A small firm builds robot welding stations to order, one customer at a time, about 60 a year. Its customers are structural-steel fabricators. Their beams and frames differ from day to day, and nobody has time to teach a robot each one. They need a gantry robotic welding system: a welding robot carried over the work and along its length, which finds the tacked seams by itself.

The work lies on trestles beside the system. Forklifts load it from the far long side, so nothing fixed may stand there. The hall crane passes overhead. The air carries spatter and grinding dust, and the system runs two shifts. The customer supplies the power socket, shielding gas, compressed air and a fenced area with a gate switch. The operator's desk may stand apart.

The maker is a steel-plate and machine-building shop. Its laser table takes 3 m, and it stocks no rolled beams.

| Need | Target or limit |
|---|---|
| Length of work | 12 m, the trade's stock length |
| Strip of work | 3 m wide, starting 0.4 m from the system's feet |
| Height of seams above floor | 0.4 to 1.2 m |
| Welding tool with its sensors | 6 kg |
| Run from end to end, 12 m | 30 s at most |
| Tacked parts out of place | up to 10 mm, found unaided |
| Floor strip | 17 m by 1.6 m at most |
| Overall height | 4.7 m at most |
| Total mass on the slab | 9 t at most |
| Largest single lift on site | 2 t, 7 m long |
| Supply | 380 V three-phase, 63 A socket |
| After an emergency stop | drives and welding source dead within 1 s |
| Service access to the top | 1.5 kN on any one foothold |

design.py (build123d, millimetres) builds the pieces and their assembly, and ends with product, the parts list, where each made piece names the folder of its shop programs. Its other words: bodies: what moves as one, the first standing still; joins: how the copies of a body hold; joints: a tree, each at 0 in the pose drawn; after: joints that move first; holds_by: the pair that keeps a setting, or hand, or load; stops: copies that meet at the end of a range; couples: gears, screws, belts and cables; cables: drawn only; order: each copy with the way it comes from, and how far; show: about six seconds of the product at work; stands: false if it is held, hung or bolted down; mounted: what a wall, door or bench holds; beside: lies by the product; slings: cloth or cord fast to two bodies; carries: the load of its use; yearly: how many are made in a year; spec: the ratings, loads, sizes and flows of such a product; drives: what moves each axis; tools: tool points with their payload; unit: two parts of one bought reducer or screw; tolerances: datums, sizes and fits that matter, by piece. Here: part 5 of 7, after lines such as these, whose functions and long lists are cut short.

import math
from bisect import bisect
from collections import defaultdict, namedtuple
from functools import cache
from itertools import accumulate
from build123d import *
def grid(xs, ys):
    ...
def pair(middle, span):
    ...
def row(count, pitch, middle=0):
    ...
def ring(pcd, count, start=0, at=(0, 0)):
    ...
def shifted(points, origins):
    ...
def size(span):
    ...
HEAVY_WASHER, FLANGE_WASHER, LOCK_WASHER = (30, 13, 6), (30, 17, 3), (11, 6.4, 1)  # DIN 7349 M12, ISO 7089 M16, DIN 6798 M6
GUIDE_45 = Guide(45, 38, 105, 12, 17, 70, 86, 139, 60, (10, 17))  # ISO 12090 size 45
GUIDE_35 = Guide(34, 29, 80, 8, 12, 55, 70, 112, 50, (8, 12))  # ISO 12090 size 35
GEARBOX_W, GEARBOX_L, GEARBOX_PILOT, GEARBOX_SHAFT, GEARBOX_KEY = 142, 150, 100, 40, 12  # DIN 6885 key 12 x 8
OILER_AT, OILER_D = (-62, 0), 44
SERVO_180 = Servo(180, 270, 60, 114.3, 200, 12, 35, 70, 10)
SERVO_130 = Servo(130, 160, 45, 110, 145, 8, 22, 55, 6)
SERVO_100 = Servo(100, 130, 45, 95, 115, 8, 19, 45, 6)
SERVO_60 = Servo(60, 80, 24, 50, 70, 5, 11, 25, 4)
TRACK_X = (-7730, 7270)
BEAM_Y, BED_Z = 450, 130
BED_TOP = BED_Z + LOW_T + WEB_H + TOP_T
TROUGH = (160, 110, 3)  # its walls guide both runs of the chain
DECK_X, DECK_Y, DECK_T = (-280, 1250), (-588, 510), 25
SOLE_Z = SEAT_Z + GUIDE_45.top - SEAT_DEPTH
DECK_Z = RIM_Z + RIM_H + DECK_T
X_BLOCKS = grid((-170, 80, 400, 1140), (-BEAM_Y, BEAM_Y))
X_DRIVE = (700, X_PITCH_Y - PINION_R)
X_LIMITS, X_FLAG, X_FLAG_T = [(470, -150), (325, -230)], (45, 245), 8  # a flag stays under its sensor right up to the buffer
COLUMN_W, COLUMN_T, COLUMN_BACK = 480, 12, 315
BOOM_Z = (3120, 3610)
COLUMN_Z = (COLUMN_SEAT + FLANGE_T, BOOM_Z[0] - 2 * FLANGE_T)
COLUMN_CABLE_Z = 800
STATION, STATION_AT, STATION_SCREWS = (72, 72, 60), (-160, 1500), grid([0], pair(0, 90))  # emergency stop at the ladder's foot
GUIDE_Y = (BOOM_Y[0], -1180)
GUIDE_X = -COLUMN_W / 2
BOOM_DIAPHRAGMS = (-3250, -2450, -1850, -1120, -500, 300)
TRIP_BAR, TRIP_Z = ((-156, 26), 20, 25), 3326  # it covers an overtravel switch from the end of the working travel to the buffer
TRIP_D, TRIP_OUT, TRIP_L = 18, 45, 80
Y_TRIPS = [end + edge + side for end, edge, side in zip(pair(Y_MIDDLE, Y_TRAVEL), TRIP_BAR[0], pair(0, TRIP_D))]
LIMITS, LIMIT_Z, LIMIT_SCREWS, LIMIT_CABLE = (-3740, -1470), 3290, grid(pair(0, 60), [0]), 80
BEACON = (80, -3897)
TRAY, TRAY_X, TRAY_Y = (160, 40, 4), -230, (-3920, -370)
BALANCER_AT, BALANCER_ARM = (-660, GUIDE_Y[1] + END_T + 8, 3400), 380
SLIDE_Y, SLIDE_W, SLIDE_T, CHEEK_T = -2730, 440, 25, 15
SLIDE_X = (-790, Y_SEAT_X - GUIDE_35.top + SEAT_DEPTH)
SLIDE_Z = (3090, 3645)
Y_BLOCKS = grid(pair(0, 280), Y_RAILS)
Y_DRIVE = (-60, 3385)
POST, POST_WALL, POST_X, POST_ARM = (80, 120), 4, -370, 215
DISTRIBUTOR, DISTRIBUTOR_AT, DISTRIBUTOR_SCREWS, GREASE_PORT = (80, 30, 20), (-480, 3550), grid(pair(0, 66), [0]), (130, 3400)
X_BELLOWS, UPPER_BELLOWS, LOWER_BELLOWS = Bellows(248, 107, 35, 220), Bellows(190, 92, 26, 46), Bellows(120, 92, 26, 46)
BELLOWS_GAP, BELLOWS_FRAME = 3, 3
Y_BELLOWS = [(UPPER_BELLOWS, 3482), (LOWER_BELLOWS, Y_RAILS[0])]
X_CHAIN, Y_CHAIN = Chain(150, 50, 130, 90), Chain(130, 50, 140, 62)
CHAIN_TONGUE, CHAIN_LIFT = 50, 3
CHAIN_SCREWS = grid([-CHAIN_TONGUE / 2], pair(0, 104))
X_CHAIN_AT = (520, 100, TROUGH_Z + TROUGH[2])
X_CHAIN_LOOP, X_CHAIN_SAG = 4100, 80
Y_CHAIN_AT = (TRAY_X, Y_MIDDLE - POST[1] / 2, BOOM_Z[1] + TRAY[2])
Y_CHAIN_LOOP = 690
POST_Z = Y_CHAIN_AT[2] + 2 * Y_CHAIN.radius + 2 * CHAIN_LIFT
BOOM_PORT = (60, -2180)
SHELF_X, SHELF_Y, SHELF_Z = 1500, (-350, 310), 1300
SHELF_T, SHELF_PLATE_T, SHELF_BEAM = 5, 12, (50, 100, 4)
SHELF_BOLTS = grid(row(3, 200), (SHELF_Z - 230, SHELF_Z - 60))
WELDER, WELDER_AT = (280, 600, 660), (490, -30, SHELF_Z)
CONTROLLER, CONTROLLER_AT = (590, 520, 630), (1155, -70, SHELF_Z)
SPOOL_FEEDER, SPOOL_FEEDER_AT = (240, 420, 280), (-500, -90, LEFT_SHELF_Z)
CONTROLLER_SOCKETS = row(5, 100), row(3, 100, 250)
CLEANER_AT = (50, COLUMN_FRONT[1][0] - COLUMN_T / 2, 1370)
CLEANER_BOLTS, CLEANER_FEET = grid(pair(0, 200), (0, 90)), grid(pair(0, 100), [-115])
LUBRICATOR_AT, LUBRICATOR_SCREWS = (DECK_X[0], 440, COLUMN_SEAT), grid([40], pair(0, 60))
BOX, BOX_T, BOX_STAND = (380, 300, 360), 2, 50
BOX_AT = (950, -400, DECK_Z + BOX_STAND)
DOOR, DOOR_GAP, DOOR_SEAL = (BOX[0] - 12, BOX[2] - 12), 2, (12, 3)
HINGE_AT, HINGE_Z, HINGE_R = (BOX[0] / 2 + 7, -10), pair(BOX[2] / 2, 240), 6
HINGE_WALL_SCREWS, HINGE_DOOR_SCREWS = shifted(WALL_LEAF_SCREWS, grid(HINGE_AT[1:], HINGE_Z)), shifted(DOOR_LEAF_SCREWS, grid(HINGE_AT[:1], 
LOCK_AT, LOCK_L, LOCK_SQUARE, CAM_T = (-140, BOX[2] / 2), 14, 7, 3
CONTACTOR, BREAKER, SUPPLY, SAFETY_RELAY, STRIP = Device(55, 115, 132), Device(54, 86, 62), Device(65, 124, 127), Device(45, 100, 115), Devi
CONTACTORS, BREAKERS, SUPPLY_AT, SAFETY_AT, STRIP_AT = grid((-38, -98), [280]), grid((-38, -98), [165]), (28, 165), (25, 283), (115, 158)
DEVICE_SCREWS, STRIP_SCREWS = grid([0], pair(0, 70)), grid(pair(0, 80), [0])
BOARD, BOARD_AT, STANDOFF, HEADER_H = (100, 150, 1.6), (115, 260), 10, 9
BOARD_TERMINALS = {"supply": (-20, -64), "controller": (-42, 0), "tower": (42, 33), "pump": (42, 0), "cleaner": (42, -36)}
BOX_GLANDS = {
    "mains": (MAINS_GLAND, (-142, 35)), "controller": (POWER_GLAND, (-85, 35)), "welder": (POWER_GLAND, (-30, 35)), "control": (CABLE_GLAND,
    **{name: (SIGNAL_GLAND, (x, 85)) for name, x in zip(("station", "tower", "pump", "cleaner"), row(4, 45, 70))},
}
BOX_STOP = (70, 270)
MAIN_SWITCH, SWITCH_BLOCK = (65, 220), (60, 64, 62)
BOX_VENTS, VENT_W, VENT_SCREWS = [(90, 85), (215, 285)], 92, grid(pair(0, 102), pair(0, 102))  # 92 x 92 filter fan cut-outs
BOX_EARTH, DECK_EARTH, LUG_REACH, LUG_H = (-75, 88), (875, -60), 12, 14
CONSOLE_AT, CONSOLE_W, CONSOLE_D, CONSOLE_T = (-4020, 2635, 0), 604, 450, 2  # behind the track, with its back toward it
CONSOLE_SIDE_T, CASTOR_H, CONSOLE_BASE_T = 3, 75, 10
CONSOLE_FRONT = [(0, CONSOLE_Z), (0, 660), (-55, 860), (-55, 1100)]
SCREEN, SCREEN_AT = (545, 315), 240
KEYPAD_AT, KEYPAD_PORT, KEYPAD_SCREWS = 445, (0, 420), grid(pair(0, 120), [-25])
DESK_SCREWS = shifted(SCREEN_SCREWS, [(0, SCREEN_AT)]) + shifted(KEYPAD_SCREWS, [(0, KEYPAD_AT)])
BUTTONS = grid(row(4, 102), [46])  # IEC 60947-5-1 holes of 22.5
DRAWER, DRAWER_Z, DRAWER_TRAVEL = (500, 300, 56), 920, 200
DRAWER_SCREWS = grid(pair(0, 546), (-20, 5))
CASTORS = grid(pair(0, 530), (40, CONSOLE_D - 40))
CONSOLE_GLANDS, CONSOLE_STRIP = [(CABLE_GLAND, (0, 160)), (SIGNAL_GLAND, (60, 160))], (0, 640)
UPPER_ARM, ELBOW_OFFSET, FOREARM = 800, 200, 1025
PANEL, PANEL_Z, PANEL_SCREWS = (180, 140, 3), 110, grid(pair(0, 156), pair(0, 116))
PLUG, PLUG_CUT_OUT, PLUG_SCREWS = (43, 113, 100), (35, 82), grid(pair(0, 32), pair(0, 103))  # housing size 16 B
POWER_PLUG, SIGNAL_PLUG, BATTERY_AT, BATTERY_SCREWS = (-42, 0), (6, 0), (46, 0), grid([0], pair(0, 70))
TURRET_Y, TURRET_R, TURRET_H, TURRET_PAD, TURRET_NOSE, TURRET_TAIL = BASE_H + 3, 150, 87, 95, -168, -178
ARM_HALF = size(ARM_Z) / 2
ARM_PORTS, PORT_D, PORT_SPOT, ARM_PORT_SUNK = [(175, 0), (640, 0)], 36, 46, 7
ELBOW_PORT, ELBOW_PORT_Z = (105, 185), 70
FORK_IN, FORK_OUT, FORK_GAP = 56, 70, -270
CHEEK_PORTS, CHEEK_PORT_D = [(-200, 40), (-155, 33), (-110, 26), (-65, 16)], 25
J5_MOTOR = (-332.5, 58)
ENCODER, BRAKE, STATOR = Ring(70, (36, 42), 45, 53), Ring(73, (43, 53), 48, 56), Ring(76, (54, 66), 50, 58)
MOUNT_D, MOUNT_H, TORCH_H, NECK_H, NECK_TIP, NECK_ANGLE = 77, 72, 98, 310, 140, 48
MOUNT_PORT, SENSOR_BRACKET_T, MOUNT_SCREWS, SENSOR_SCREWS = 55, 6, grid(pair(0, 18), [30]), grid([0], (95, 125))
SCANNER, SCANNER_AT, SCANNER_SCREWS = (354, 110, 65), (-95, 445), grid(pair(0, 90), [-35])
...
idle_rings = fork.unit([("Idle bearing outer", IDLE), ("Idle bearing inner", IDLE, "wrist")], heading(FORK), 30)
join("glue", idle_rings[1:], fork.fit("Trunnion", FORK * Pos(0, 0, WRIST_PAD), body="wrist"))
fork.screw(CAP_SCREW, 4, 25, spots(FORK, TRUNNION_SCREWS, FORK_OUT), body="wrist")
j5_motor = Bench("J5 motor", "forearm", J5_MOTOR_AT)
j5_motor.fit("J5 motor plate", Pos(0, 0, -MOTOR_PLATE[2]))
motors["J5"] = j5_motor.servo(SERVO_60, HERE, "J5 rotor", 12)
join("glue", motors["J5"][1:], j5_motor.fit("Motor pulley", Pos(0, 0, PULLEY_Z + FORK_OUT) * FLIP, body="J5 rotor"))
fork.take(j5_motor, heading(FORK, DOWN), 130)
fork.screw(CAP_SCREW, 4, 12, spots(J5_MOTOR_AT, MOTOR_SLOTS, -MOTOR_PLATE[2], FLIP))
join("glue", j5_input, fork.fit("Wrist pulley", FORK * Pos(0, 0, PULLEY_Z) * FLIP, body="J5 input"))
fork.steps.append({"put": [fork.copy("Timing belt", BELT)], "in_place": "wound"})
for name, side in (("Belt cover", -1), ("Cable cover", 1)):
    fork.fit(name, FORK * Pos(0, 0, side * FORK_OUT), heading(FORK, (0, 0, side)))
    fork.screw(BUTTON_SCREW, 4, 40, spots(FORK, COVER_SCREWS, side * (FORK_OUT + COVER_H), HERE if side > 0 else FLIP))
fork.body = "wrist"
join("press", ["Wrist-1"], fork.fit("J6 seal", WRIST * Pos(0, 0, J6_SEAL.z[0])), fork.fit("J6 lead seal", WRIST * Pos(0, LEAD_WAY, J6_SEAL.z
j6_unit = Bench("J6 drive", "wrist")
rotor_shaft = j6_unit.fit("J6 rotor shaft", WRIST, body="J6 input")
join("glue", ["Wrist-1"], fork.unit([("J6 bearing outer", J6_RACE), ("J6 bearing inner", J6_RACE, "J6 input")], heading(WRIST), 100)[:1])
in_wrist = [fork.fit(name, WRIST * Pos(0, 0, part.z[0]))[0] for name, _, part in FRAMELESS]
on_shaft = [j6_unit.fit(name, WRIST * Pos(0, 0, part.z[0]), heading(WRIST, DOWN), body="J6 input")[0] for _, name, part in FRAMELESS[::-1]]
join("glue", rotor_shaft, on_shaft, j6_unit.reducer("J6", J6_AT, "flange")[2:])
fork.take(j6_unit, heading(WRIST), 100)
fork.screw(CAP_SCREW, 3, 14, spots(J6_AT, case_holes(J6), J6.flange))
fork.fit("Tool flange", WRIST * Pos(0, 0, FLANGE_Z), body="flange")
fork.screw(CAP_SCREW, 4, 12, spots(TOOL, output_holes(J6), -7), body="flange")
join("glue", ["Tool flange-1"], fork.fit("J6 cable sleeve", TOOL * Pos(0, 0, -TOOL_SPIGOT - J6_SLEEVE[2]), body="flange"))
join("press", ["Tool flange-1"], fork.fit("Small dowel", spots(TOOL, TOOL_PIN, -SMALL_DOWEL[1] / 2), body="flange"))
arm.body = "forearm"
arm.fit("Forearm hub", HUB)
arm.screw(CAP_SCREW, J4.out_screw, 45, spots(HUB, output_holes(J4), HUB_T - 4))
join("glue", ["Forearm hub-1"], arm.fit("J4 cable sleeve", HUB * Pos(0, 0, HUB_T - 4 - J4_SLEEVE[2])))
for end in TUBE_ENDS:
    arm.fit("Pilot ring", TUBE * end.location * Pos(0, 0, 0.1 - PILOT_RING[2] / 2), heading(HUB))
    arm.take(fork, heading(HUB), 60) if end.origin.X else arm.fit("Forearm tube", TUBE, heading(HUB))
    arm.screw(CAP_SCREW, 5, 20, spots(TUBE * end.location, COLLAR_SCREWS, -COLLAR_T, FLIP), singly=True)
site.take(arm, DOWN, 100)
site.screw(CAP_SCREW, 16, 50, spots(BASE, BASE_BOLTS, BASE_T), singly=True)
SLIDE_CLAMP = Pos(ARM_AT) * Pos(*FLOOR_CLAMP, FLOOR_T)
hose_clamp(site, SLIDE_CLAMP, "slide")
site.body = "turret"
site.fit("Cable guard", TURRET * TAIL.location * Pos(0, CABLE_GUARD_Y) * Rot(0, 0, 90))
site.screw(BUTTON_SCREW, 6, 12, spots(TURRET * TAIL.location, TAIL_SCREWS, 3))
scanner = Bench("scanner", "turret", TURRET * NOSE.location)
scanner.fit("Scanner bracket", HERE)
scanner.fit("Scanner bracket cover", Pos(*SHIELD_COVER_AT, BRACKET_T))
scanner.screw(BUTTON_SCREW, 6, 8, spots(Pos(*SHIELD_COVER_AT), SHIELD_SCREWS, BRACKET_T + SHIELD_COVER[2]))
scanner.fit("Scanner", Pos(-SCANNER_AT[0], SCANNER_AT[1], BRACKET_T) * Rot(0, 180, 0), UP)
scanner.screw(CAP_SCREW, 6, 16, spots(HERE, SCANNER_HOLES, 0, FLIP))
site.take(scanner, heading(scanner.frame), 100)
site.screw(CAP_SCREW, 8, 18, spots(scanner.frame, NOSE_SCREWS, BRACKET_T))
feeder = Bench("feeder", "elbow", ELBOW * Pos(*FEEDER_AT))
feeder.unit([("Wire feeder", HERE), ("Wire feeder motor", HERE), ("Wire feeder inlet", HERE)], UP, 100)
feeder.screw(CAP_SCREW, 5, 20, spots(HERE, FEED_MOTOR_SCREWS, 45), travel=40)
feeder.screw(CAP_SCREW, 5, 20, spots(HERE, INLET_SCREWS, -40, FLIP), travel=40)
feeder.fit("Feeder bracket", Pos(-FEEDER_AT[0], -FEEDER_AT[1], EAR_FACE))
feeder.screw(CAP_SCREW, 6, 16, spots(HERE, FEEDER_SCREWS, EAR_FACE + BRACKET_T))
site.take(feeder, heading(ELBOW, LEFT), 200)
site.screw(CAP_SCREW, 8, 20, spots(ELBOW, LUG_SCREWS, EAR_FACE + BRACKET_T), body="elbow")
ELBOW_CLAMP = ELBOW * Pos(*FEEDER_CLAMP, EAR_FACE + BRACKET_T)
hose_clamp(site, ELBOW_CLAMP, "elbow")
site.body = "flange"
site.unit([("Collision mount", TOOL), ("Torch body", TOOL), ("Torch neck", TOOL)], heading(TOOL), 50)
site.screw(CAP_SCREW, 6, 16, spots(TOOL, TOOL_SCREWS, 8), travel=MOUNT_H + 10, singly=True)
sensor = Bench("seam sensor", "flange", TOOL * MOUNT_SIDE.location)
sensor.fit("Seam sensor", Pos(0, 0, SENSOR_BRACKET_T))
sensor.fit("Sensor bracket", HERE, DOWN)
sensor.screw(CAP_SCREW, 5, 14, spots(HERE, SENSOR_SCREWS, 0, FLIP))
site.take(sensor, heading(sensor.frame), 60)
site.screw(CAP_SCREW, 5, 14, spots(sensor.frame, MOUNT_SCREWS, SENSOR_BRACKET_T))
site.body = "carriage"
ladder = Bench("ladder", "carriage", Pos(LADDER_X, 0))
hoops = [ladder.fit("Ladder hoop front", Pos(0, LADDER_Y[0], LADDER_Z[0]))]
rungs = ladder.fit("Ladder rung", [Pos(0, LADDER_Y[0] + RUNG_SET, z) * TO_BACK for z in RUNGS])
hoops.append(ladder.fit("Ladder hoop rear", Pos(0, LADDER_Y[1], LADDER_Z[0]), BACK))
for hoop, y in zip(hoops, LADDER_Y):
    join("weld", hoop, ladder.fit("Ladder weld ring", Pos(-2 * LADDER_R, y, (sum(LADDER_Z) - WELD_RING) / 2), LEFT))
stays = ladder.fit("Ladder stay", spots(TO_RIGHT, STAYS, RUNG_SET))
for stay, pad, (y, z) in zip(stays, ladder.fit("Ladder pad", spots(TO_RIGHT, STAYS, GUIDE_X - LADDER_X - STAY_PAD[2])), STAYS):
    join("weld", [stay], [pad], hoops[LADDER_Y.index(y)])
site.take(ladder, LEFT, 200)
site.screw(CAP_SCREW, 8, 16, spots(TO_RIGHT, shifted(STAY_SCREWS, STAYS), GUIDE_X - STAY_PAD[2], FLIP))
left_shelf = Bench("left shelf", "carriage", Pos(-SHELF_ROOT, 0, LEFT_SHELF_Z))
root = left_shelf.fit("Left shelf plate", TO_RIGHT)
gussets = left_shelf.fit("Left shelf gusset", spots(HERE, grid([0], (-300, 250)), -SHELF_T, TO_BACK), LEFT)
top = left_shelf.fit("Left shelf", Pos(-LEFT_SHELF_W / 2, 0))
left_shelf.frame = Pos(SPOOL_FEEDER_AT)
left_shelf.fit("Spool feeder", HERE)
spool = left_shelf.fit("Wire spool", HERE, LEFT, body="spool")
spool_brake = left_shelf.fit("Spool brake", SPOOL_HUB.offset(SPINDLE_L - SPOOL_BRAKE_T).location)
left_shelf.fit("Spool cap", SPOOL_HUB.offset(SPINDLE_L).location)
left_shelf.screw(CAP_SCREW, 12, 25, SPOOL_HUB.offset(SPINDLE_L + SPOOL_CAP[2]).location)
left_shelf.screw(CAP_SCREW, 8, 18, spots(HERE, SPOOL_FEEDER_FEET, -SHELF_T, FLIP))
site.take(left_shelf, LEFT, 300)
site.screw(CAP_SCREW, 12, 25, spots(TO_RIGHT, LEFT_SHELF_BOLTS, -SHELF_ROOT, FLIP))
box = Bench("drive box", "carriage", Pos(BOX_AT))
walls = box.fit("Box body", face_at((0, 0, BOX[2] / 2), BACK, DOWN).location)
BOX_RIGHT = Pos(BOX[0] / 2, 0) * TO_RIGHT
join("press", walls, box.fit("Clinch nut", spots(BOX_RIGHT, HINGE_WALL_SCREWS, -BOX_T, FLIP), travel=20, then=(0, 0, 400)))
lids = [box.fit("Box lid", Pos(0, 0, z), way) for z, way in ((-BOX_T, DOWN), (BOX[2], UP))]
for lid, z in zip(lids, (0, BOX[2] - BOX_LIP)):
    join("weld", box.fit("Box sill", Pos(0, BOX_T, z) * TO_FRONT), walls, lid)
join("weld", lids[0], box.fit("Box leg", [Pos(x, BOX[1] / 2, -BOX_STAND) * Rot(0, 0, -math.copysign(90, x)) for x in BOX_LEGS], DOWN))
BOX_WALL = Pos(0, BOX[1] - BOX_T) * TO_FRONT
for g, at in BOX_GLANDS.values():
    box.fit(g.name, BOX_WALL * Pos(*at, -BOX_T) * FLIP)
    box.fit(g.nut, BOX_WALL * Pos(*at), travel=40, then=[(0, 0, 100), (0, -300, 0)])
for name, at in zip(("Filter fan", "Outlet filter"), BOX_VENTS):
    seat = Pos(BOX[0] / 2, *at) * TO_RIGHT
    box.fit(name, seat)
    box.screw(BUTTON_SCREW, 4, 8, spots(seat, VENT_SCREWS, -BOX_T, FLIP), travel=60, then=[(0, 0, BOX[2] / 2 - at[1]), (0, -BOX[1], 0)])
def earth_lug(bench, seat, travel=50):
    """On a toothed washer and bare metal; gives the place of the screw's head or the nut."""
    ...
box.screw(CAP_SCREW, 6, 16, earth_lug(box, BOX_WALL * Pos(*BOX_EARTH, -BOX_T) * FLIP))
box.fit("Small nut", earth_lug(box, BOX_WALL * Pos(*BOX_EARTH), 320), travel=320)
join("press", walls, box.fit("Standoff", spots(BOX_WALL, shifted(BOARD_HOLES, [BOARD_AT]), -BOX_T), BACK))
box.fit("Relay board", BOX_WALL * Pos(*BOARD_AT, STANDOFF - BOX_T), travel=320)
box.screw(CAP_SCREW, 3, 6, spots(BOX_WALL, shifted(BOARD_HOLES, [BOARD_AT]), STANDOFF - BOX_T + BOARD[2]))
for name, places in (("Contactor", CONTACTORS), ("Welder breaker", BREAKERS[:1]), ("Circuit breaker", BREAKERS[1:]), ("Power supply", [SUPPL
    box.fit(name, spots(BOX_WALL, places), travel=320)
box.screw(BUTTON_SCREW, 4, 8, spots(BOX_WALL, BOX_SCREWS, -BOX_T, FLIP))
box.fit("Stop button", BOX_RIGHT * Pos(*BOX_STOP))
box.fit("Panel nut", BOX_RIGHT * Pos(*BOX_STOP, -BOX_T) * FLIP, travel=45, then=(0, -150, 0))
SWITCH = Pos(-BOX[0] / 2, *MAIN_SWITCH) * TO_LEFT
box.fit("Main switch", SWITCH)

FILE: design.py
box.fit("Main switch block", SWITCH * Pos(0, 0, -BOX_T) * FLIP, travel=45, then=(0, -150, 0))
door = Bench("box door", "door", box.frame)
DOOR_AT, HINGES = Pos(0, -DOOR_GAP) * TO_FRONT, [Pos(*HINGE_AT, z) for z in HINGE_Z]
LOCK = DOOR_AT * Pos(*LOCK_AT, BOX_T)
join("glue", door.fit("Box door", DOOR_AT), door.fit("Door seal", DOOR_AT * Pos(0, BOX[2] / 2), BACK))
for spot in HINGES:
    leaves = door.unit([("Hinge door leaf", spot), ("Hinge wall leaf", spot, "carriage")], FRONT, 80)
door.screw(BUTTON_SCREW, 4, 8, spots(DOOR_AT, HINGE_DOOR_SCREWS, 0, FLIP))
lock = door.unit([("Lock housing", LOCK), ("Lock insert", LOCK, "lock")], FRONT, 50)
door.fit("Panel nut", DOOR_AT * Pos(*LOCK_AT) * FLIP)
lock_cam = door.fit("Lock cam", LOCK, BACK, body="lock")
door.screw(CAP_SCREW, 5, 12, LOCK * Pos(0, 0, -LOCK_L - 0.1 - CAM_T) * FLIP, body="lock")
box.take(door, RIGHT, 15, then=(0, -100, 0))
box.screw(CAP_SCREW, 4, 12, spots(BOX_RIGHT, HINGE_WALL_SCREWS, HINGE_R))
site.take(box, UP, 400)
site.screw(CAP_SCREW, 6, 16, spots(HERE, BOX_FEET, DECK_Z + 3))
site.screw(CAP_SCREW, 6, 12, earth_lug(site, Pos(*DECK_EARTH, DECK_Z)))
STATION_SEAT = Pos(STATION_AT[0], COLUMN_BACK, STATION_AT[1]) * TO_BACK
site.fit("Stop station", STATION_SEAT)
site.screw(CAP_SCREW, 5, 16, spots(STATION_SEAT, STATION_SCREWS, 6))
site.fit("Stop button", STATION_SEAT * Pos(0, 0, STATION[2]))

shelf = Bench("shelf", "carriage", Pos(0, 0, SHELF_Z))
BEAM_Z, BEAM_SIDES = -SHELF_T - SHELF_BEAM[1] / 2, pair(sum(SHELF_Y) / 2, size(SHELF_Y) - SHELF_BEAM[0])
root = shelf.fit("Shelf plate", Pos(COLUMN_W / 2, 0) * TO_RIGHT)
beams = shelf.fit("Shelf beam", spots(HERE, grid([SHELF_ROOT], BEAM_SIDES), BEAM_Z), RIGHT)
cross = shelf.fit("Shelf cross beam", spots(HERE, grid((760, SHELF_X - SHELF_BEAM[0] / 2), [SHELF_Y[0] + SHELF_BEAM[0]]), BEAM_Z, Rot(0, 0, 90)), UP, 120)
gussets = shelf.fit("Shelf gusset", spots(HERE, grid([SHELF_ROOT], BEAM_SIDES), -SHELF_T - SHELF_BEAM[1], TO_FRONT * Pos(0, 0, -4)), DOWN, 200)
join("weld", beams, root, cross, shelf.fit("Shelf top", Pos(0, 0, -SHELF_T)))
for beam, brace in zip(beams, gussets):
    join("weld", [brace], root, [beam])
for beam, y in zip(beams, BEAM_SIDES):
    join("press", [beam], shelf.fit("Shelf beam plug", Pos(SHELF_X, y, BEAM_Z) * TO_RIGHT))
site.take(shelf, RIGHT, 300)
site.screw(CAP_SCREW, 12, 25, spots(TO_RIGHT, SHELF_BOLTS, SHELF_ROOT), then=(60, 0, -70), singly=True)
site.unit([(name, Pos(WELDER_AT)) for name in ("Welder", "Welder frame", "Welder panel", "Welder coolant tank")], FRONT, 700)
site.fit("Arm controller", Pos(CONTROLLER_AT))
site.screw(CAP_SCREW, 8, 18, spots(HERE, SHELF_SCREWS, SHELF_Z - SHELF_T, FLIP), travel=130)
CLEANER = Pos(CLEANER_AT)
site.fit("Cleaner bracket", CLEANER, FRONT)
site.screw(CAP_SCREW, 8, 16, spots(CLEANER * TO_FRONT, CLEANER_BOLTS, SHELF_T))
site.fit("Torch cleaner", CLEANER * Pos(0, 0, CLEANER_LINE[1][1] - SHELF_T / 2), FRONT, 200)
site.screw(CAP_SCREW, 8, 18, spots(CLEANER, CLEANER_FEET, CLEANER_LINE[1][1] + SHELF_T / 2))
site.fit("Lubricator", Pos(LUBRICATOR_AT), LEFT)
site.screw(CAP_SCREW, 6, 16, spots(Pos(LUBRICATOR_AT), LUBRICATOR_SCREWS, 6))

# Energy chains and bellows, each screwed to the fixed and to the travelling side
slings = []
for name, pins, frame, fixed, moving, hangs in (
    ("X energy chain", X_PINS, Pos(X_CHAIN_AT), "track", "carriage", False),
    ("Y energy chain", Y_PINS, Pos(Y_CHAIN_AT) * Rot(0, 0, -90), "carriage", "slide", True),
):
    chain = site.copy(name, frame, moving)
    site.steps.append({"put": [chain], "in_place": "threaded"})
    slings.append([chain, fixed, moving])
    end = frame * Pos(pins[-1][0], 0, pins[-1][1] - pins[0][1])
    site.screw(BUTTON_SCREW, 6, 16, spots(frame, CHAIN_SCREWS, 2 * CHAIN_LIFT), body=fixed)
    site.screw(BUTTON_SCREW, 6, 16, spots(end, CHAIN_SCREWS, 0, FLIP) if hangs else spots(end, CHAIN_SCREWS, 2 * CHAIN_LIFT), body=moving)
    if hangs:  # the tray's inner screw goes into the boom's roof
        site.fit("Small nut", spots(frame, CHAIN_SCREWS[:1], -TRAY[2], FLIP), travel=15, then=[(0, 300, 0), (-300, 0, 0)], body=fixed)
        site.fit("Small nut", spots(end, CHAIN_SCREWS, 2 * CHAIN_LIFT + POST_WALL), travel=15, then=(200, 0, 0), body=moving, singly=True)
    else:
        site.fit("Small nut", spots(frame, CHAIN_SCREWS, -TROUGH[2], FLIP), body=fixed)
join("press", ["Chain arm-1"], site.fit("Chain arm plug", Pos(POST_X + POST_ARM, SLIDE_Y, POST_Z + POST[0] / 2) * TO_RIGHT, body="slide"))


def way_cover(name, b, frame, length, bodies, moving):
    slings.append([*site.fit(name, frame, travel=200, body=moving), *bodies])
    for x, inward, body in ((BELLOWS_FRAME, TO_RIGHT, bodies[0]), (length - BELLOWS_FRAME, TO_LEFT, bodies[1])):
        site.screw(BUTTON_SCREW, 6, 12, spots(frame * Pos(x, 0) * inward, bellows_screws(b)), body=body)


for y in (-BEAM_Y, BEAM_Y):
    way_cover("Track bellows left", X_BELLOWS, Pos(TRACK_X[0], y, BED_TOP + BELLOWS_GAP), DECK_X[0] - TRACK_X[0], ("track", "carriage"), "carriage")
    way_cover("Track bellows right", X_BELLOWS, Pos(DECK_X[1], y, BED_TOP + BELLOWS_GAP), TRACK_X[1] - DECK_X[1], ("carriage", "track"), "carriage")
for (b, z), level in zip(Y_BELLOWS, ("Upper", "Lower")):
    for end, span, bodies in (("outer", (GUIDE_Y[0], SLIDE_Y - SLIDE_W / 2), ("slide", "carriage")), ("inner", (SLIDE_Y + SLIDE_W / 2, GUIDE_Y[1]), ("carriage", "slide"))):
        way_cover(f"{level} bellows {end}", b, Pos(GUIDE_X - BELLOWS_GAP, span[1], z) * TO_LEFT, size(span), bodies, "slide")

# Console
console = Bench("console", "track", Pos(CONSOLE_AT) * SPIN)
base = console.fit("Console base", Pos(0, 0, CASTOR_H))
sides = console.fit("Console side", spots(HERE, grid((-CONSOLE_W / 2 - CONSOLE_SIDE_T, CONSOLE_W / 2), [0]), 0, TO_RIGHT), UP)
DRAWER_AT, CONSOLE_REAR = Pos(0, CONSOLE_FRONT[-1][0] - CONSOLE_T / 2, DRAWER_Z), Pos(0, CONSOLE_D + CONSOLE_T / 2) * TO_BACK


def console_sheet(name, face, screws, way):
    """Its nuts are pressed in before it joins the console."""
    bench = Bench(name.lower(), "track", console.frame)
    sheet = bench.fit(name, HERE)
    join("press", sheet, bench.fit("Clinch nut", spots(face, screws, -CONSOLE_T, FLIP), travel=300))
    console.take(bench, way, 300)
    return sheet


rear = console_sheet("Console back", CONSOLE_REAR, HATCH_SCREWS, BACK)
front = console_sheet("Console front", DRAWER_AT * TO_FRONT, DRAWER_SCREWS, FRONT)
join("weld", sides, base, rear, front, console.fit("Console desk", HERE, FRONT, 400))
console.fit("Castor", spots(HERE, CASTORS, CASTOR_H), DOWN)
console.unit([("Drawer frame", DRAWER_AT), ("Drawer", DRAWER_AT, "drawer")], FRONT, 320)
console.screw(BUTTON_SCREW, 4, 8, spots(DRAWER_AT * TO_FRONT, DRAWER_SCREWS, 3))
DESK_AT = DESK.location
console.fit("Panel computer", DESK_AT * Pos(0, SCREEN_AT))
console.fit("Keypad", DESK_AT * Pos(0, KEYPAD_AT))
for spot in spots(DESK_AT, DESK_SCREWS, -CONSOLE_T, FLIP):
    console.screw(BUTTON_SCREW, 4, 8, spot, travel=70, then=[Vector(0, CONSOLE_D - 50, 1200) - spot.position, (0, 200, 0)])
for name, at in zip(("Start button", "Start button", "Stop button", "Key switch"), BUTTONS):
    console.fit(name, DESK_AT * Pos(*at))
console.fit("Panel nut", spots(DESK_AT, BUTTONS, -CONSOLE_T, FLIP), travel=45)
for g, (x, z) in CONSOLE_GLANDS:
    console.fit(g.name, CONSOLE_REAR * Pos(-x, z))
    console.fit(g.nut, CONSOLE_REAR * Pos(-x, z, -CONSOLE_T) * FLIP, travel=40, then=[(0, 0, 680), (0, 200, 0)])
console.fit("Terminal strip", CONSOLE_REAR * Pos(*CONSOLE_STRIP, -CONSOLE_T) * FLIP, travel=20, then=[(0, 0, 200), (0, 200, 0)])
console.screw(BUTTON_SCREW, 4, 8, spots(CONSOLE_REAR * Pos(*CONSOLE_STRIP), STRIP_SCREWS))
console.fit("Console hatch", CONSOLE_REAR)
console.screw(BUTTON_SCREW, 4, 8, spots(CONSOLE_REAR, HATCH_SCREWS, CONSOLE_T))
site.take(console, UP, 200)

# On the floor, at the ends of the supply lines
site.body = "track"
MAINS_PLUG, WORK_CLAMP = Pos(-4900, 1150, 55) * TO_LEFT, Pos(900, -2050, 12)
GAS_COUPLING, AIR_COUPLING = spots(HERE, grid([-4900], (1050, 1010)), 11, TO_LEFT)
for name, spot in (("Mains plug", MAINS_PLUG), ("Gas coupling", [GAS_COUPLING, AIR_COUPLING]), ("Work clamp", WORK_CLAMP)):
    site.fit(name, spot, UP)

def copies(name, piece):
    return [spot * piece for spot in PLACES[name]]


# ---------------------------------------------------------------- cables: corner points on bodies, rounded into arcs

CABLES = []


def via(body, frame, *corners):
    return [(body, (frame * Pos(corner)).position) for corner in corners]


def lane(route, side, u, v=0):
    """The route set off by u along side and by v square to that, and kept parallel round every corner."""
    ways = [(b - a).normalized() for (_, a), (_, b) in zip(route, route[1:])]
    offset, moved = Vector(side) * u + ways[0].cross(Vector(side)) * v, []
    for (body, point), come, go in zip(route, ways[:1] + ways, ways + ways[-1:]):
        mitre = (come + go).normalized()
        moved.append((body, point + offset - come * (offset.dot(mitre) / come.dot(mitre))))
        offset -= mitre * (2 * offset.dot(mitre))
    return moved


def cable(d, *legs, finish="black rubber", widest=150):
    """Each corner takes the largest radius that the straights on both sides leave it."""
    bodies, points = zip(*sum(legs, []))
    runs = [b - a for a, b in zip(points, points[1:])]
    ways = [run.normalized() for run in runs]
    needs = [0, *(math.tan(math.radians(a.get_angle(b)) / 2) for a, b in zip(ways, ways[1:])), 0]
    room = [(run.length - 1) / max(a + b, 1e-6) for run, a, b in zip(runs, needs, needs[1:])]
    through = [(bodies[0], points[0], ways[0])]
    for k in range(1, len(runs)):
        back = needs[k] * min(widest, room[k - 1], room[k])
        ends = [(-back, ways[k - 1]), (back, ways[k])] if back > 0.5 else [(0, ways[k])]
        through += [(bodies[k], points[k] + way * by, way) for by, way in ends]
    through.append((bodies[-1], points[-1], ways[-1]))
    CABLES.append({"d": d, "finish": finish, "through": [[body, numbers(point), numbers(way)] for body, point, way in through]})


def on_track(*corners):
    return via("track", HERE, *corners)


def on_carriage(*corners):
    return via("carriage", HERE, *corners)


def in_box(*corners):
    """Across the drive box, up it, and forward from its back wall."""
    return via("carriage", box.frame * BOX_WALL, *corners)


def in_slide(*corners):
    return via("slide", slide.frame, *corners)


def in_console(*corners):
    return via("track", console.frame, *corners)


def behind_desk(*corners):
    return via("track", console.frame * DESK_AT, *corners)


def gland(name, inside, outside):
    """Out through the box's back wall."""
    at = BOX_GLANDS[name][1]
    return in_box((*at, inside), (*at, -outside))


def terminal(kind, at, end, lead, u=0):
    """From a device's upper (1) or lower (-1) terminals, or the middle of its face (0), forward to lead."""
    x, y = at[0] + u, at[1] + end * (kind.h / 2 - 15)
    return in_box((x, y, kind.deep + 12 * abs(end)), (x, y, lead))


def on_strip(n, lead):
    return terminal(STRIP, STRIP_AT, 0, lead, row(9, 10)[n])


def on_controller(column, level, lead, u=0):
    """From one of the sockets in the controller's back outward."""
    x, y, z = CONTROLLER_SOCKETS[0][column] + u, CONTROLLER[1] / 2 + 25, CONTROLLER_SOCKETS[1][level]
    return via("carriage", Pos(CONTROLLER_AT), (x, y, z), (x, y + lead, z))


def socket(body, frame, s, encoder, lead):
    r, z = (0.45 * s.frame + 12, s.length + 0.4 * s.cap) if encoder else (s.frame / 2 + 22, s.length - 24)
    return via(body, frame, (r + lead, 0, z), (r, 0, z))


def on_board(name, lead):
    """From one of the relay board's terminals outward."""
    x, y = shifted([BOARD_TERMINALS[name]], [BOARD_AT])[0]
    return in_box((x, y, STANDOFF - BOX_T + BOARD[2] + HEADER_H), (x, y, lead))


def through_chain(c, pins, loop, frame, fixed, moving):
    low, high = pins[0][1], pins[0][1] + 2 * c.radius
    upper = [(x, 0, z) for x, z in pins if z > low + c.radius and x < loop - c.radius][::-4][::-1]
    return via(fixed, frame, (0, 0, low), (loop + c.radius, 0, low)) + via(moving, frame, (loop + c.radius, 0, high), *upper)


# Hall and console to the carriage
X_RUN = on_track((-2620, 560, 14), (-2700, 100, 14), (-4920, 100, 14), (-4920, 100, X_CHAIN_AT[2] + X_PINS[0][1]))
X_RUN += through_chain(X_CHAIN, X_PINS, X_CHAIN_LOOP, Pos(X_CHAIN_AT), "track", "carriage")


def x_run(u):
    """From the carriage's end of the chain down to the floor and out behind the track, u to the rear of its middle."""
    return [(body, point + Vector(-u * (k < 2), u * (k > 0), 0)) for k, (body, point) in enumerate(X_RUN)][::-1]


SWITCH_X, SWITCH_OUT, CHAIN_END = BOX_T + SWITCH_BLOCK[2] - BOX[0] / 2, BOX[1] - BOX_T - MAIN_SWITCH[0], X_CHAIN_AT[2] + X_PINS[-1][1]
cable(22, in_box((BOX_GLANDS["mains"][1][0], MAIN_SWITCH[1] - SWITCH_BLOCK[1] / 2, SWITCH_OUT)), gland("mains", SWITCH_OUT, 202), on_carriage((1130, 100, CHAIN_END)), x_run(0),
      on_track((-2900, 1000, 14), (-3700, 1330, 14), (-4400, 1150, 14)), via("track", MAINS_PLUG, (0, 0, -200), (0, 0, 0)))


def into_console(n):
    x, z = CONSOLE_GLANDS[n][1]
    return on_track((-2850 - x, 1080, 8), (-3500 - x, 1420, 8), (-4020 - x, 1700, 8)) + in_console((x, CONSOLE_D + 150, z), (x, 290, z))


def to_console_strip(u, v=0):
    return in_console(*[(u, y, CONSOLE_STRIP[1] + v) for y in (290, CONSOLE_D - CONSOLE_T / 2 - STRIP.deep)])


cable(12, on_strip(5, 110), gland("console", 110, 172), on_carriage((1190, 70, CHAIN_END)), x_run(-30), into_console(0), to_console_strip(0, -6))
cable(7, on_controller(4, 0, 170), on_carriage((1355, 385, 1100), (1060, 83, 850), (1060, 83, CHAIN_END)), x_run(-17), into_console(1), behind_desk((60, SCREEN_AT, -290), (60, SCREEN_AT, -45)))
for d, (x, y), deep, u in [(5, at, -40, u) for at, u in zip(BUTTONS, row(4, 24))] + [(6, (0, SCREEN_AT), -45, 0)]:
    cable(d, behind_desk((x, y, deep), (x, y, -100)), in_console((u, 290, 1020)), to_console_strip(u, 8), widest=60)
cable(4, behind_desk((*KEYPAD_PORT, 0), (*KEYPAD_PORT, -70), (0, SCREEN_AT + 90, -70), (0, SCREEN_AT + 90, -45)))
cable(18, on_carriage((425, -342, 1420), (425, -470, 1420), (560, -470, 1000), (600, -120, 800), (640, 130, 760), (1130, 130, CHAIN_END)), x_run(30)[:-4],  # it alone leaves at the front
      on_track((-4960, 130, X_CHAIN_AT[2] + X_PINS[0][1]), (-4960, 130, 9), (-4960, -820, 9), (-2650, -820, 9), (-1500, -950, 9), (-900, -1450, 9), (-150, -2350, 9), (500, -2050, 12)), via("track", WORK_CLAMP, (0, 0, 0)))

# Power: main switch, both contactors in series, the two breakers, and out to the welder and the controller
FIRST, SECOND = CONTACTORS
cable(14, in_box((SWITCH_X, 235, 245), (FIRST[0], 235, 245)), terminal(CONTACTOR, FIRST, 1, 245)[::-1])
cable(14, terminal(CONTACTOR, FIRST, -1, 200), terminal(CONTACTOR, SECOND, 1, 200)[::-1])
cable(14, terminal(CONTACTOR, SECOND, -1, 190, -10), terminal(BREAKER, BREAKERS[0], 1, 190, 10)[::-1])
cable(10, terminal(BREAKER, BREAKERS[0], 1, 115, -8), terminal(BREAKER, BREAKERS[1], 1, 115, -12)[::-1])
cable(16, terminal(BREAKER, BREAKERS[0], -1, 135), gland("welder", 135, 90), on_carriage((920, 130, 860), (860, 460, 1100), (560, 440, 1800), (560, 240, 1800)))
cable(16, terminal(BREAKER, BREAKERS[1], -1, 135), gland("controller", 135, 110), on_carriage((1010, 130, 900), (1055, 380, 1100)), on_controller(1, 0, 165)[::-1], widest=100)
EARTH, EARTH_X = "green plastic", BOX_EARTH[0] + LUG_REACH
LUG_TOP = LOCK_WASHER[2] + LUG_H
cable(6, in_box((SWITCH_X, 195, 230), (EARTH_X, 195, 230), (EARTH_X, BOX_EARTH[1], 230), (EARTH_X, BOX_EARTH[1], LUG_TOP)), finish=EARTH)
cable(6, in_box((EARTH_X, BOX_EARTH[1], -BOX_T - LUG_TOP)), via("carriage", Pos(DECK_EARTH), (LUG_REACH, 0, BOX_AT[2] + BOX_EARTH[1]), (LUG_REACH, 0, DECK_Z + LUG_TOP)), finish=EARTH)

# 24 V and the stop circuit, which meet on the box's terminal strip
cable(8, in_box((SWITCH_X, 212, 215)), terminal(SUPPLY, SUPPLY_AT, 1, 215)[::-1])
cable(8, terminal(SUPPLY, SUPPLY_AT, -1, 175), on_strip(0, 175)[::-1])
cable(8, terminal(SAFETY_RELAY, SAFETY_AT, -1, 175), on_strip(1, 175)[::-1])
for at, u, lead in zip(CONTACTORS, (-10, 10), (165, 265)):  # coil and mirror contact
    cable(5, terminal(SAFETY_RELAY, SAFETY_AT, 1, lead, u), terminal(CONTACTOR, at, 0, lead)[::-1])
cable(7, on_board("controller", 100), on_strip(2, 100)[::-1])
cable(5, on_board("supply", 75), on_strip(4, 75)[::-1])
cable(4, on_strip(8, 200), in_box((155, BOX_VENTS[0][1] + VENT_W / 2 - 0.5, 200)))
cable(5, on_strip(7, 140), via("carriage", box.frame * BOX_RIGHT, (*BOX_STOP, -90), (*BOX_STOP, -40)), widest=30)
cable(7, on_strip(6, 140), gland("station", 140, 70), on_carriage((470, 30, 820), (400, 440, 880)), via("carriage", STATION_SEAT, (0, -500, 30), (0, -STATION[1] / 2, 30)), widest=40)
cable(12, on_strip(3, 110), gland("control", 110, 90), on_carriage((1030, 130, 900), (1155, 380, 1100)), on_controller(2, 0, 165)[::-1])

# From the controller to the X motor and the welder's interface
X_MOTOR = X_SEAT * Pos(0, 0, drive_stand(GUIDE_45) + GEARBOX_L)
for d, encoder in ((14, False), (8, True)):
    cable(d, on_controller(0, encoder, 130 + 50 * encoder), socket("carriage", X_MOTOR, SERVO_180, encoder, 140))
cable(6, on_controller(0, 2, 115), on_carriage((580, 330, 1650), (580, 240, 1650)))

# Compressed air to the torch cleaner in a 12 x 8 hose, and grease from the lubricator to each block of the track and to its pinion
CLEANER_FOOT = CLEANER_AT[2] - 297.5
cable(12, via("track", AIR_COUPLING, (0, 0, 0), (0, 0, -400)), on_track((-3700, 1200, 6), (-2990, 930, 6)), x_run(-50)[::-1],
      on_carriage((1100, 50, CHAIN_END), (900, 10, 678), (420, -30, 678), (330, -505, 720), (-20, -505, 960), (-20, -505, CLEANER_FOOT)))
NIPPLES = sorted([(x, y - math.copysign(GUIDE_45.block_w / 2, y)) for x, y in X_BLOCKS] + [(X_DRIVE[0] + OILER_AT[0], X_DRIVE[1] - 7)])
for k, (x, y) in enumerate(NIPPLES):
    rank = sum(y * other > 0 for _, other in NIPPLES[:k])  # each side's lines go down between its buffer and its bellows
    outlet, beside, under = DECK_X[0] - 115 + 12 * k, math.copysign(319 - 5 * rank, y), SOLE_Z - 15
    cable(4, on_carriage((outlet, LUBRICATOR_AT[1] - 55, DECK_Z - 20), (outlet, beside, DECK_Z - 20), (outlet, beside, under), (x, beside, under), (x, y, under)), widest=25)

# From the relay board to lubricator, torch cleaner and signal tower
COLUMN_IN, BOOM_MID = COLUMN_Z[0] + COLUMN_CABLE_Z, sum(BOOM_Z) / 2
RISER = on_carriage((0, 470, COLUMN_IN - 70), (0, -70, COLUMN_IN - 70), (0, -70, BOOM_MID - 70))
for name, outside, way in (
    ("pump", 100, on_carriage((480, 20, 700), (330, 440, 690), (DECK_X[0] - 5, 440, 700))),
    ("cleaner", 115, on_carriage((480, -60, 760), (300, -470, 1000), (60, -505, 1000), (60, -505, CLEANER_FOOT))),
    ("tower", 85, on_carriage((470, 20, 800), (420, 470, 900), (0, 470, 1100)) + RISER
     + on_carriage((0, BOOM_DIAPHRAGMS[0] - 100, BOOM_MID - 70), (*BEACON, BOOM_MID), (*BEACON, BOOM_Z[1] + 150))),
):
    cable(7, on_board(name, 235 - outside), gland(name, 235 - outside, outside), way, widest=30)

# From the controller to the overtravel and reference sensors
for (x, y), u in zip(X_LIMITS, pair(0, 12)):
    cable(5, on_controller(4, 1, 220, u), on_carriage((1300 + u, 435, 1000), (900, 70 + y / 10, 720), (640, 100, 720), (600, 70, 580)),
          on_carriage((x + LIMIT_CABLE, y, 580), (x + LIMIT_CABLE, y, SOLE_Z - 24), (x + 22, y, SOLE_Z - 24)), widest=25)
for y, trip, u in zip(LIMITS, Y_TRIPS, pair(0, 16)):
    out = y + LIMIT_CABLE
    cable(5, on_controller(1, 2, 255 + u, u), lane(RISER, RIGHT, u), on_carriage((u, out, LIMIT_Z), (GUIDE_X - 24, out, LIMIT_Z), (GUIDE_X - 24, y + 22, LIMIT_Z)), widest=25)
    cable(5, on_controller(2, 2, 255 + 2 * u, u), lane(RISER, RIGHT, 2 * u), on_carriage((2 * u, trip, TRIP_Z), (GUIDE_X + TRIP_L - TRIP_OUT, trip, TRIP_Z)), widest=25)

# Carriage to slide: up the column, along the boom, through the Y chain and down the post
TRUNK = on_carriage(
    (TRAY_X, Y_CHAIN_AT[1], 3642), (TRAY_X, -2520, 3642), (TRAY_X, -2400, 3770), (*BOOM_PORT, 3770), (*BOOM_PORT, BOOM_MID),
    (0, -1700, BOOM_MID), (0, 0, BOOM_MID), (0, 0, COLUMN_IN), (0, 400, COLUMN_IN))
Y_RUN = through_chain(Y_CHAIN, Y_PINS, Y_CHAIN_LOOP, Pos(Y_CHAIN_AT) * Rot(0, 0, -90), "carriage", "slide")[:3]
Y_RUN += in_slide((TRAY_X, -75, POST_Z + 28), (TRAY_X, 0, POST_Z + 28), *[(POST_X - 16, 0, z) for z in (POST_Z + 28, POST_Z - 42, SLIDE_Z[1] - 90)])


def y_run(u, v=0):
    return lane(TRUNK, RIGHT, u, v)[:0:-1] + lane(Y_RUN, RIGHT, u, -v)


def behind_column(u, x, v=0):
    """The corner at which a lane of the trunk turns along the column's back, and a point at x beyond it."""
    end = y_run(u, v)[0][1]
    return on_carriage((x, 560 + u, end.Z), (end.X, 560 + u, end.Z))


Y_MOTOR = Y_SEAT * Pos(0, 0, drive_stand(GUIDE_35) + GEARBOX_L)
for d, u, encoder in ((12, -35, False), (8, -46, True)):
    cable(d, on_controller(1 + encoder, 1, 345 + u), behind_column(u, 800), y_run(u)[1:],
          in_slide((-560, -195, 3490 + 14 * encoder)), socket("slide", Y_MOTOR, SERVO_130, encoder, 48 + 16 * encoder))
for d, u, level, at in ((20, 0, 0, POWER_PLUG), (16, -20, 1, SIGNAL_PLUG)):
    cable(d, on_controller(3, level, 345 + u), behind_column(u, 800), y_run(u)[1:], in_slide((-520, 70 + u / 2, 3490), (-900, 20 - at[0], 3200)),
          via("slide", panel.frame * Pos(*at, PANEL[2]), (0, 0, 210), (0, 0, PLUG[2])))

# Grease for the slide: one line to its distributor, and from there through the slide's back to the blocks and the pinion
cable(6, on_carriage((DECK_X[0] - 5, 470, 705), (-150, 470, 705)), behind_column(-46, -150, 11), y_run(-46, 11)[1:], via("slide", slide.frame * GREASER, (0, 0, 100), (0, 0, DISTRIBUTOR[2])))
BEHIND_SLIDE = SLIDE_X[1] + 11
Y_NIPPLES = [[(Y_DRIVE[0] - OILER_AT[0] + 7, Y_DRIVE[1])]]
for y, z in Y_BLOCKS:
    side, near = [z + math.copysign(GUIDE_35.block_w / 2 + gap, GREASE_PORT[1] - z) for gap in (0, 23)]
    Y_NIPPLES.append([(100, near), (y, near)] * (y < 0) + [(y, side)])
for way, outlet, port in zip(Y_NIPPLES, row(5, 10), shifted([(-6, 0), (-2, -5), (-2, 5), (4, -4), (4, 4)], [GREASE_PORT])):
    cable(4, via("slide", slide.frame * GREASER, (outlet, -DISTRIBUTOR[1] / 2, 10), (outlet, -110, 10)), in_slide((-380, *port), *[(BEHIND_SLIDE, *p) for p in (port, *way)]), widest=14)

# Hose package, sleeved between its first and last clamp: a free loop beside the base for J1 and J2, down the upper arm, and a free loop under the elbow for J3
SLEEVED = via("slide", SLIDE_CLAMP, (-170, 0, HOSE_Z)) + in_slide((-880, -90, 2225)) + via("turret", ARM, (-110, 870, 190), (-110, 400, 235))
SLEEVED += via("upper arm", UPPER * Pos(0, 0, ARM_HALF + HOSE_Z), (-40, 0, 0), (760, 0, 0)) + via("elbow", ELBOW, (290, 370, 235), (45, 430, 96)) + via("elbow", ELBOW_CLAMP, (100, 0, HOSE_Z))
DRESS = in_slide((-450, 110, 3430), (-450, 90, 3200)) + via("slide", SLIDE_CLAMP, (130, 0, HOSE_Z)) + SLEEVED + via("elbow", ELBOW_CLAMP, (-140, 0, HOSE_Z)) + via("elbow", ELBOW, (-340, 540, 30))
cable(HOSE_D, via("slide", SLIDE_CLAMP, (40, 0, HOSE_Z)), SLEEVED, via("elbow", ELBOW_CLAMP, (-20, 0, HOSE_Z)))


def dress(u, v):
    return lane(DRESS, RIGHT, u, v)


cable(18, on_carriage((555, -342, 1420), (555, -460, 1420), (740, -460, 1380), (740, 582, 1380)), behind_column(22, 400), y_run(22)[1:], dress(0, 0),
      via("elbow", feeder.frame, (-450, 340, -43), (-460, 8, -43), (-355, 8, -43)))
cable(8, on_carriage((430, 240, 1700), (430, 597, 1700)), behind_column(37, 250), y_run(37)[1:], dress(13, 4), via("elbow", feeder.frame, (-250, 320, -2), (-250, 225, -2)))
cable(8, via("track", GAS_COUPLING, (0, 0, 0), (0, 0, -400)), on_track((-3700, 1240, 6), (-2950, 950, 6)), x_run(50)[::-1], on_carriage((1120, 150, CHAIN_END), (1000, 606, 1000)),
      behind_column(46, 800), y_run(46)[1:], dress(9, -10), via("elbow", feeder.frame, (-300, 320, -110), (-300, 8, -110), (-300, 8, -70)))
for x, v, beside, port in zip(pair(WELDER_AT[0], 130), (-9, 9), ((-13, 4), (-9, -10)), (-22, 8)):  # coolant, out and back
    cable(8, on_carriage((x, -342, 1600), (x, -430 + v, 1600), (700 - v, -430 + v, 1560), (700 - v, 601, 1560)), behind_column(41, 400, v), y_run(41, v)[1:], dress(*beside),
          via("elbow", feeder.frame, (-245, 320, -115 + v), (-245, port, -115 + v), (-245, port, -70)))

# Wire conduit, hung from the balancer's cord; its loose turn pays out for the arm's whole reach
HOOK = (*BALANCER_AT[:2], 1530)
SPARE_TURN = via("carriage", Pos(HOOK), (0, 150, 0), (0, -450, 0), (-7, -450, -700), (-14, 490, -700), (-14, 490, 0), (-14, -150, 0))
cable(10, on_carriage((-540, -312, 1085), (-540, -620, 1085)), SPARE_TURN, via("elbow", feeder.frame, (-520, -22, -43), (-355, -22, -43)), widest=290)
cable(2, on_carriage((*BALANCER_AT[:2], BALANCER_AT[2] - 330), HOOK), finish="bright steel")
cable(1.2, via("carriage", Pos(SPOOL_FEEDER_AT), (-150, 170, 99), (-150, 100, 99), (-122, -25, 115), (-110, -60, 115)), finish="copper")
cable(8, on_carriage((500, 240, 1500), (500, 400, 1500), (-440, 400, 1080), (-440, 120, 1080)))

# Arm harness: the encoders' battery to the signal plug, and from the plugs through J1, the upper arm, the elbow, J4 and J5
SHOULDER_LOOP = via("turret", ARM, (0, 505, 0), (-35, 540, 0), (-105, 540, 10), (-140, 575, 35), (-105, 615, 64))  # pays out for J2, behind the scanner
ELBOW_LOOP = via("elbow", ELBOW, (135, 60, 100), (200, 150, 100), (200, 205, 100), (155, 230, 105))  # pays out for J3, behind the gear case
UPPER_RUN = SHOULDER_LOOP + via("upper arm", UPPER, *[(x, 0, z) for (x, _), zs in zip(ARM_PORTS, ((-100, 0), (0, -90))) for z in zs])
ELBOW_RUN = via("elbow", ELBOW, (130, -80, 88)) + ELBOW_LOOP + via("elbow", ELBOW, (*ELBOW_PORT, 115), (*ELBOW_PORT, 55))
J3_LANE, J3_ENCODER_LANE, J4_LANE, J5_LANE, J6_LANE, SENSOR_LANE = ring(18, 6, -60)
for y in pair(0, 8):
    cable(2, via("slide", panel.frame, (BATTERY_AT[0] - 18, y, -6), (SIGNAL_PLUG[0] + 17, y, -6)))


def harness(plug, at, *more):
    start = via("slide", panel.frame * Pos(*plug, PANEL[2]), (0, 0, -14), (0, 0, -60)) + via("slide", ARM, (-70, PANEL_Z, 0), (0, PANEL_Z, 0))
    return lane(sum(more, start), BACK, *at)


for d, encoder, plug in ((8, False, POWER_PLUG), (5, True, SIGNAL_PLUG)):
    cable(d, harness(plug, (-8 + 9 * encoder, 17), via("turret", ARM, (0, 380 + 30 * encoder, 0))), via("turret", ARM, (-130, 434 + 42 * encoder, -10)),
          socket("turret", TURRET * J1_MOTOR.location, SERVO_130, encoder, 45), widest=45)
    cable(d, harness(plug, (-9 + 8 * encoder, -16), via("turret", ARM, (0, 325, 0))), via("turret", ARM, (110, 322 + 8 * encoder, -16)), socket("turret", J2_AT * EAR_MOTOR, SERVO_130, encoder, 40), widest=30)
    cable(d, harness(plug, J3_ENCODER_LANE if encoder else J3_LANE, UPPER_RUN, ELBOW_RUN[:1]), via("elbow", ELBOW, (122 + 8 * encoder, 65, 0)),
          socket("elbow", J3_AT * EAR_MOTOR, SERVO_100, encoder, 45 + 20 * encoder), widest=25)
cable(6, harness(SIGNAL_PLUG, (9, 15), via("turret", ARM, (0, 480, 0))), via("turret", ARM, (-220, 520, -40), (-220, 530, -205), (-220, TURRET_Y + SCANNER_AT[1] - SCANNER[1] / 2, -205)), widest=60)
J4_SOCKET, UNDER_COVER = SERVO_60.length + SERVO_60.cap + 3, 88
cable(8, harness(POWER_PLUG, J4_LANE, UPPER_RUN, ELBOW_RUN[:-1], via("elbow", ELBOW, (*ELBOW_PORT, 40))), via("elbow", ELBOW, (28, 190, 34)),
      via("elbow", J4_MOTOR_AT, (0, 0, -J4_SOCKET - 25), (0, 0, -J4_SOCKET)), widest=25)


def forearm_run(plug, at, beside, port):
    """Beside the torch cable at (y, z) from the forearm's axis, then through a port in the fork's cheek and under the cable cover."""
    x, y = shifted([port], CHEEK_PORTS)[0]
    down = harness(plug, at, UPPER_RUN, ELBOW_RUN) + via("elbow", ELBOW, (ELBOW_PORT[0], ELBOW_OFFSET + beside[0], beside[1]))
    return down + via("forearm", FORK, (FORK_GAP + 20, *beside), (x, y, 32), (x, y, UNDER_COVER))


def into_wrist(aside, at, z):
    """Through the trunnion at the wrist's z, to the place from which it rises along J6."""
    return via("forearm", FORK, (-80, 20 + aside, UNDER_COVER)) + via("wrist", WRIST, (at[0], UNDER_COVER, z), (*at, z))


cable(8, forearm_run(POWER_PLUG, J5_LANE, (-17, 7), (-4.5, 4.5)), via("forearm", FORK, (*J5_MOTOR, UNDER_COVER)), via("forearm", J5_MOTOR_AT, (0, 0, J4_SOCKET)), widest=25)
cable(8, forearm_run(POWER_PLUG, J6_LANE, (-10, 15), (-4.5, -4.5)), into_wrist(-8, (0, LEAD_WAY), 2), via("wrist", WRIST, (0, LEAD_WAY, ENCODER.z[0])), widest=24)
for x, part in zip(pair(0, 3), (BRAKE, STATOR)):  # their own tails, spliced to the cores of J6's cable
    cable(3, via("wrist", WRIST, (x, LEAD_WAY + 1.5, ENCODER.z[0]), (x, part.od / 2 + 1.5, sum(part.z) / 2)))
cable(6, forearm_run(SIGNAL_PLUG, SENSOR_LANE, (-1, 18), (4.5, -4.5)), into_wrist(0, (-2, 14), -6), via("flange", TOOL, (-2, 14, MOUNT_PORT), (-2, 65, MOUNT_PORT), (-85, 65, 80), (-85, 30, 80)), widest=19)
cable(4, forearm_run(SIGNAL_PLUG, (0, 0), (6, 17), (4.5, 4.5)), into_wrist(6, (7, 13), -6), via("flange", TOOL, (7, 13, 10), (8.5, 15, 25)), widest=19)
# The torch's package: current, wire, gas, and coolant out and back
cable(28, via("elbow", feeder.frame, (60, 0, 0)), via("forearm", FORK, (-260, 0, 0), (-165, 66, -3.5)), via("wrist", FORK, (0, 66, -3.5)), via("flange", TOOL, (0, -3.5, MOUNT_H)), widest=85)


if __name__ == "__main__":
    assembly = Compound(children=[
        *copies("Levelling plate", make_levelling_plate()),  # Levelling plate
        *copies("Levelling stud", make_levelling_stud()),  # Levelling stud
        *copies("Levelling nut", make_levelling_nut()),  # Levelling nut
        *copies("Low flange short", make_low_flange_short()),  # Low flange short
        *copies("Web short", make_web_short()),  # Web short
        *copies("Rail flange short", make_rail_flange_short()),  # Rail flange short
        *copies("Track rib", make_track_rib()),  # Track rib
        *copies("Foot pad", make_foot_pad()),  # Foot pad
        *copies("Joint plate", make_joint_plate()),  # Joint plate
        *copies("Rack flange left", make_rack_flange_left()),  # Rack flange left
        *copies("Datum strip", make_datum_strip()),  # Datum strip
        *copies("Cross tie", make_cross_tie()),  # Cross tie
        *copies("Track limit flag", make_track_limit_flag()),  # Track limit flag
        *copies("Low flange long", make_low_flange_long()),  # Low flange long
        *copies("Web long", make_web_long()),  # Web long
        *copies("Rail flange long", make_rail_flange_long()),  # Rail flange long
        *copies("Rack flange middle", make_rack_flange_middle()),  # Rack flange middle
        *copies("Trough middle", make_trough_middle()),  # Trough middle
        *copies("Glide bar", make_glide_bar()),  # Glide bar
        *copies("Rack flange right", make_rack_flange_right()),  # Rack flange right
        *copies("Trough right", make_trough_right()),  # Trough right
        *copies("Dowel", make_dowel()),  # Dowel
        *copies("Hex bolt M16x60", make_hex_bolt(16, 60)),  # Hex bolt M16x60
        *copies("Joint nut", make_joint_nut()),  # Joint nut
        *copies("Joint strap", make_joint_strap()),  # Joint strap
        *copies("Cap screw M8x20", make_cap_screw(8, 20)),  # Cap screw M8x20
        *copies("X rail", make_x_rail()),  # X rail
        *copies("X end rail", make_x_end_rail()),  # X end rail
        *copies("Cap screw M12x40", make_cap_screw(12, 40)),  # Cap screw M12x40
        *copies("X rack", make_x_rack()),  # X rack
        *copies("Cap screw M8x35", make_cap_screw(8, 35)),  # Cap screw M8x35
        *copies("Rack dowel", make_rack_dowel()),  # Rack dowel
        *copies("X block", make_x_block()),  # X block
        *copies("Track stop", make_track_stop()),  # Track stop
        *copies("X buffer post", make_x_buffer_post()),  # X buffer post
        *copies("X buffer", make_x_buffer()),  # X buffer
        *copies("Carriage sole", make_carriage_sole()),  # Carriage sole
        *copies("Jack block", make_jack_block()),  # Jack block
        *copies("Jack nut", make_jack_nut()),  # Jack nut
        *copies("Hex bolt M8x45", make_hex_bolt(8, 45)),  # Hex bolt M8x45
        *copies("Carriage rib", make_carriage_rib()),  # Carriage rib
        *copies("Carriage rim", make_carriage_rim()),  # Carriage rim
        *copies("Carriage end", make_carriage_end()),  # Carriage end
        *copies("Carriage deck", make_carriage_deck()),  # Carriage deck
        *copies("Guard ledge", make_guard_ledge()),  # Guard ledge
        *copies("Limit sensor", make_limit_sensor()),  # Limit sensor
        *copies("Cap screw M5x16", make_cap_screw(5, 16)),  # Cap screw M5x16
        *copies("Cap screw M10x40", make_cap_screw(10, 40)),  # Cap screw M10x40
        *copies("X gearbox case", make_x_gearbox_case()),  # X gearbox case
        *copies("X gearbox output", make_x_gearbox_output()),  # X gearbox output
        *copies("X gearbox input", make_x_gearbox_input()),  # X gearbox input
        *copies("Drive plate", make_drive_plate()),  # Drive plate
        *copies("Cap screw M10x30", make_cap_screw(10, 30)),  # Cap screw M10x30
        *copies("Pinion", make_pinion()),  # Pinion
        *copies("X pinion oiler", make_x_pinion_oiler()),  # X pinion oiler
        *copies("Heavy washer", make_heavy_washer()),  # Heavy washer
        *copies("Servo 180 stator", make_servo_180_stator()),  # Servo 180 stator
        *copies("Servo 180 rotor", make_servo_180_rotor()),  # Servo 180 rotor
        *copies("Servo 180 brake and encoder", make_servo_180_brake_and_encoder()),  # Servo 180 brake and encoder
        *copies("Set screw M6x8", make_set_screw(6, 8)),  # Set screw M6x8
        *copies("Guard", make_guard()),  # Guard
        *copies("Button screw M6x12", make_button_screw(6, 12)),  # Button screw M6x12
        *copies("Column left", make_column_left()),  # Column left
        *copies("Column back", make_column_back()),  # Column back
        *copies("Column diaphragm", make_column_diaphragm()),  # Column diaphragm
        *copies("Column right", make_column_right()),  # Column right
        *copies("Column front", make_column_front()),  # Column front
        *copies("Column flange", make_column_flange()),  # Column flange
        *copies("Column grommet", make_column_grommet()),  # Column grommet
        *copies("Flange washer", make_flange_washer()),  # Flange washer
        *copies("Cap screw M16x45", make_cap_screw(16, 45)),  # Cap screw M16x45
        *copies("Cap screw M16x50", make_cap_screw(16, 50)),  # Cap screw M16x50
        *copies("Boom floor tail", make_boom_floor_tail()),  # Boom floor tail
        *copies("Boom floor middle", make_boom_floor_middle()),  # Boom floor middle
        *copies("Boom floor tip", make_boom_floor_tip()),  # Boom floor tip
        *copies("Boom grommet", make_boom_grommet()),  # Boom grommet
        *copies("Boom wall guide", make_boom_wall_guide()),  # Boom wall guide
        *copies("Boom wall tail", make_boom_wall_tail()),  # Boom wall tail
        *copies("Boom diaphragm guide", make_boom_diaphragm_guide()),  # Boom diaphragm guide
        *copies("Boom diaphragm tail", make_boom_diaphragm_tail()),  # Boom diaphragm tail
        *copies("Boom tip frame", make_boom_tip_frame()),  # Boom tip frame
        *copies("Boom wall right", make_boom_wall_right()),  # Boom wall right
        *copies("Boom roof tail", make_boom_roof_tail()),  # Boom roof tail
        *copies("Eye pad", make_eye_pad()),  # Eye pad
        *copies("Boom roof tip", make_boom_roof_tip()),  # Boom roof tip
        *copies("Boom tail plate", make_boom_tail_plate()),  # Boom tail plate
        *copies("Boom flange", make_boom_flange()),  # Boom flange
        *copies("Upper rail pad", make_upper_rail_pad()),  # Upper rail pad
        *copies("Lower rail pad", make_lower_rail_pad()),  # Lower rail pad
        *copies("Boom stop plate", make_boom_stop_plate()),  # Boom stop plate
        *copies("Balancer arm", make_balancer_arm()),  # Balancer arm
        *copies("Y buffer post", make_y_buffer_post()),  # Y buffer post
        *copies("Chain tray", make_chain_tray()),  # Chain tray
        *copies("Handrail post", make_handrail_post()),  # Handrail post
        *copies("Handrail", make_handrail()),  # Handrail
        *copies("Tip hoop", make_tip_hoop()),  # Tip hoop
        *copies("Lifting eye", make_lifting_eye()),  # Lifting eye
        *copies("Y rail", make_y_rail()),  # Y rail
        *copies("Y block", make_y_block()),  # Y block
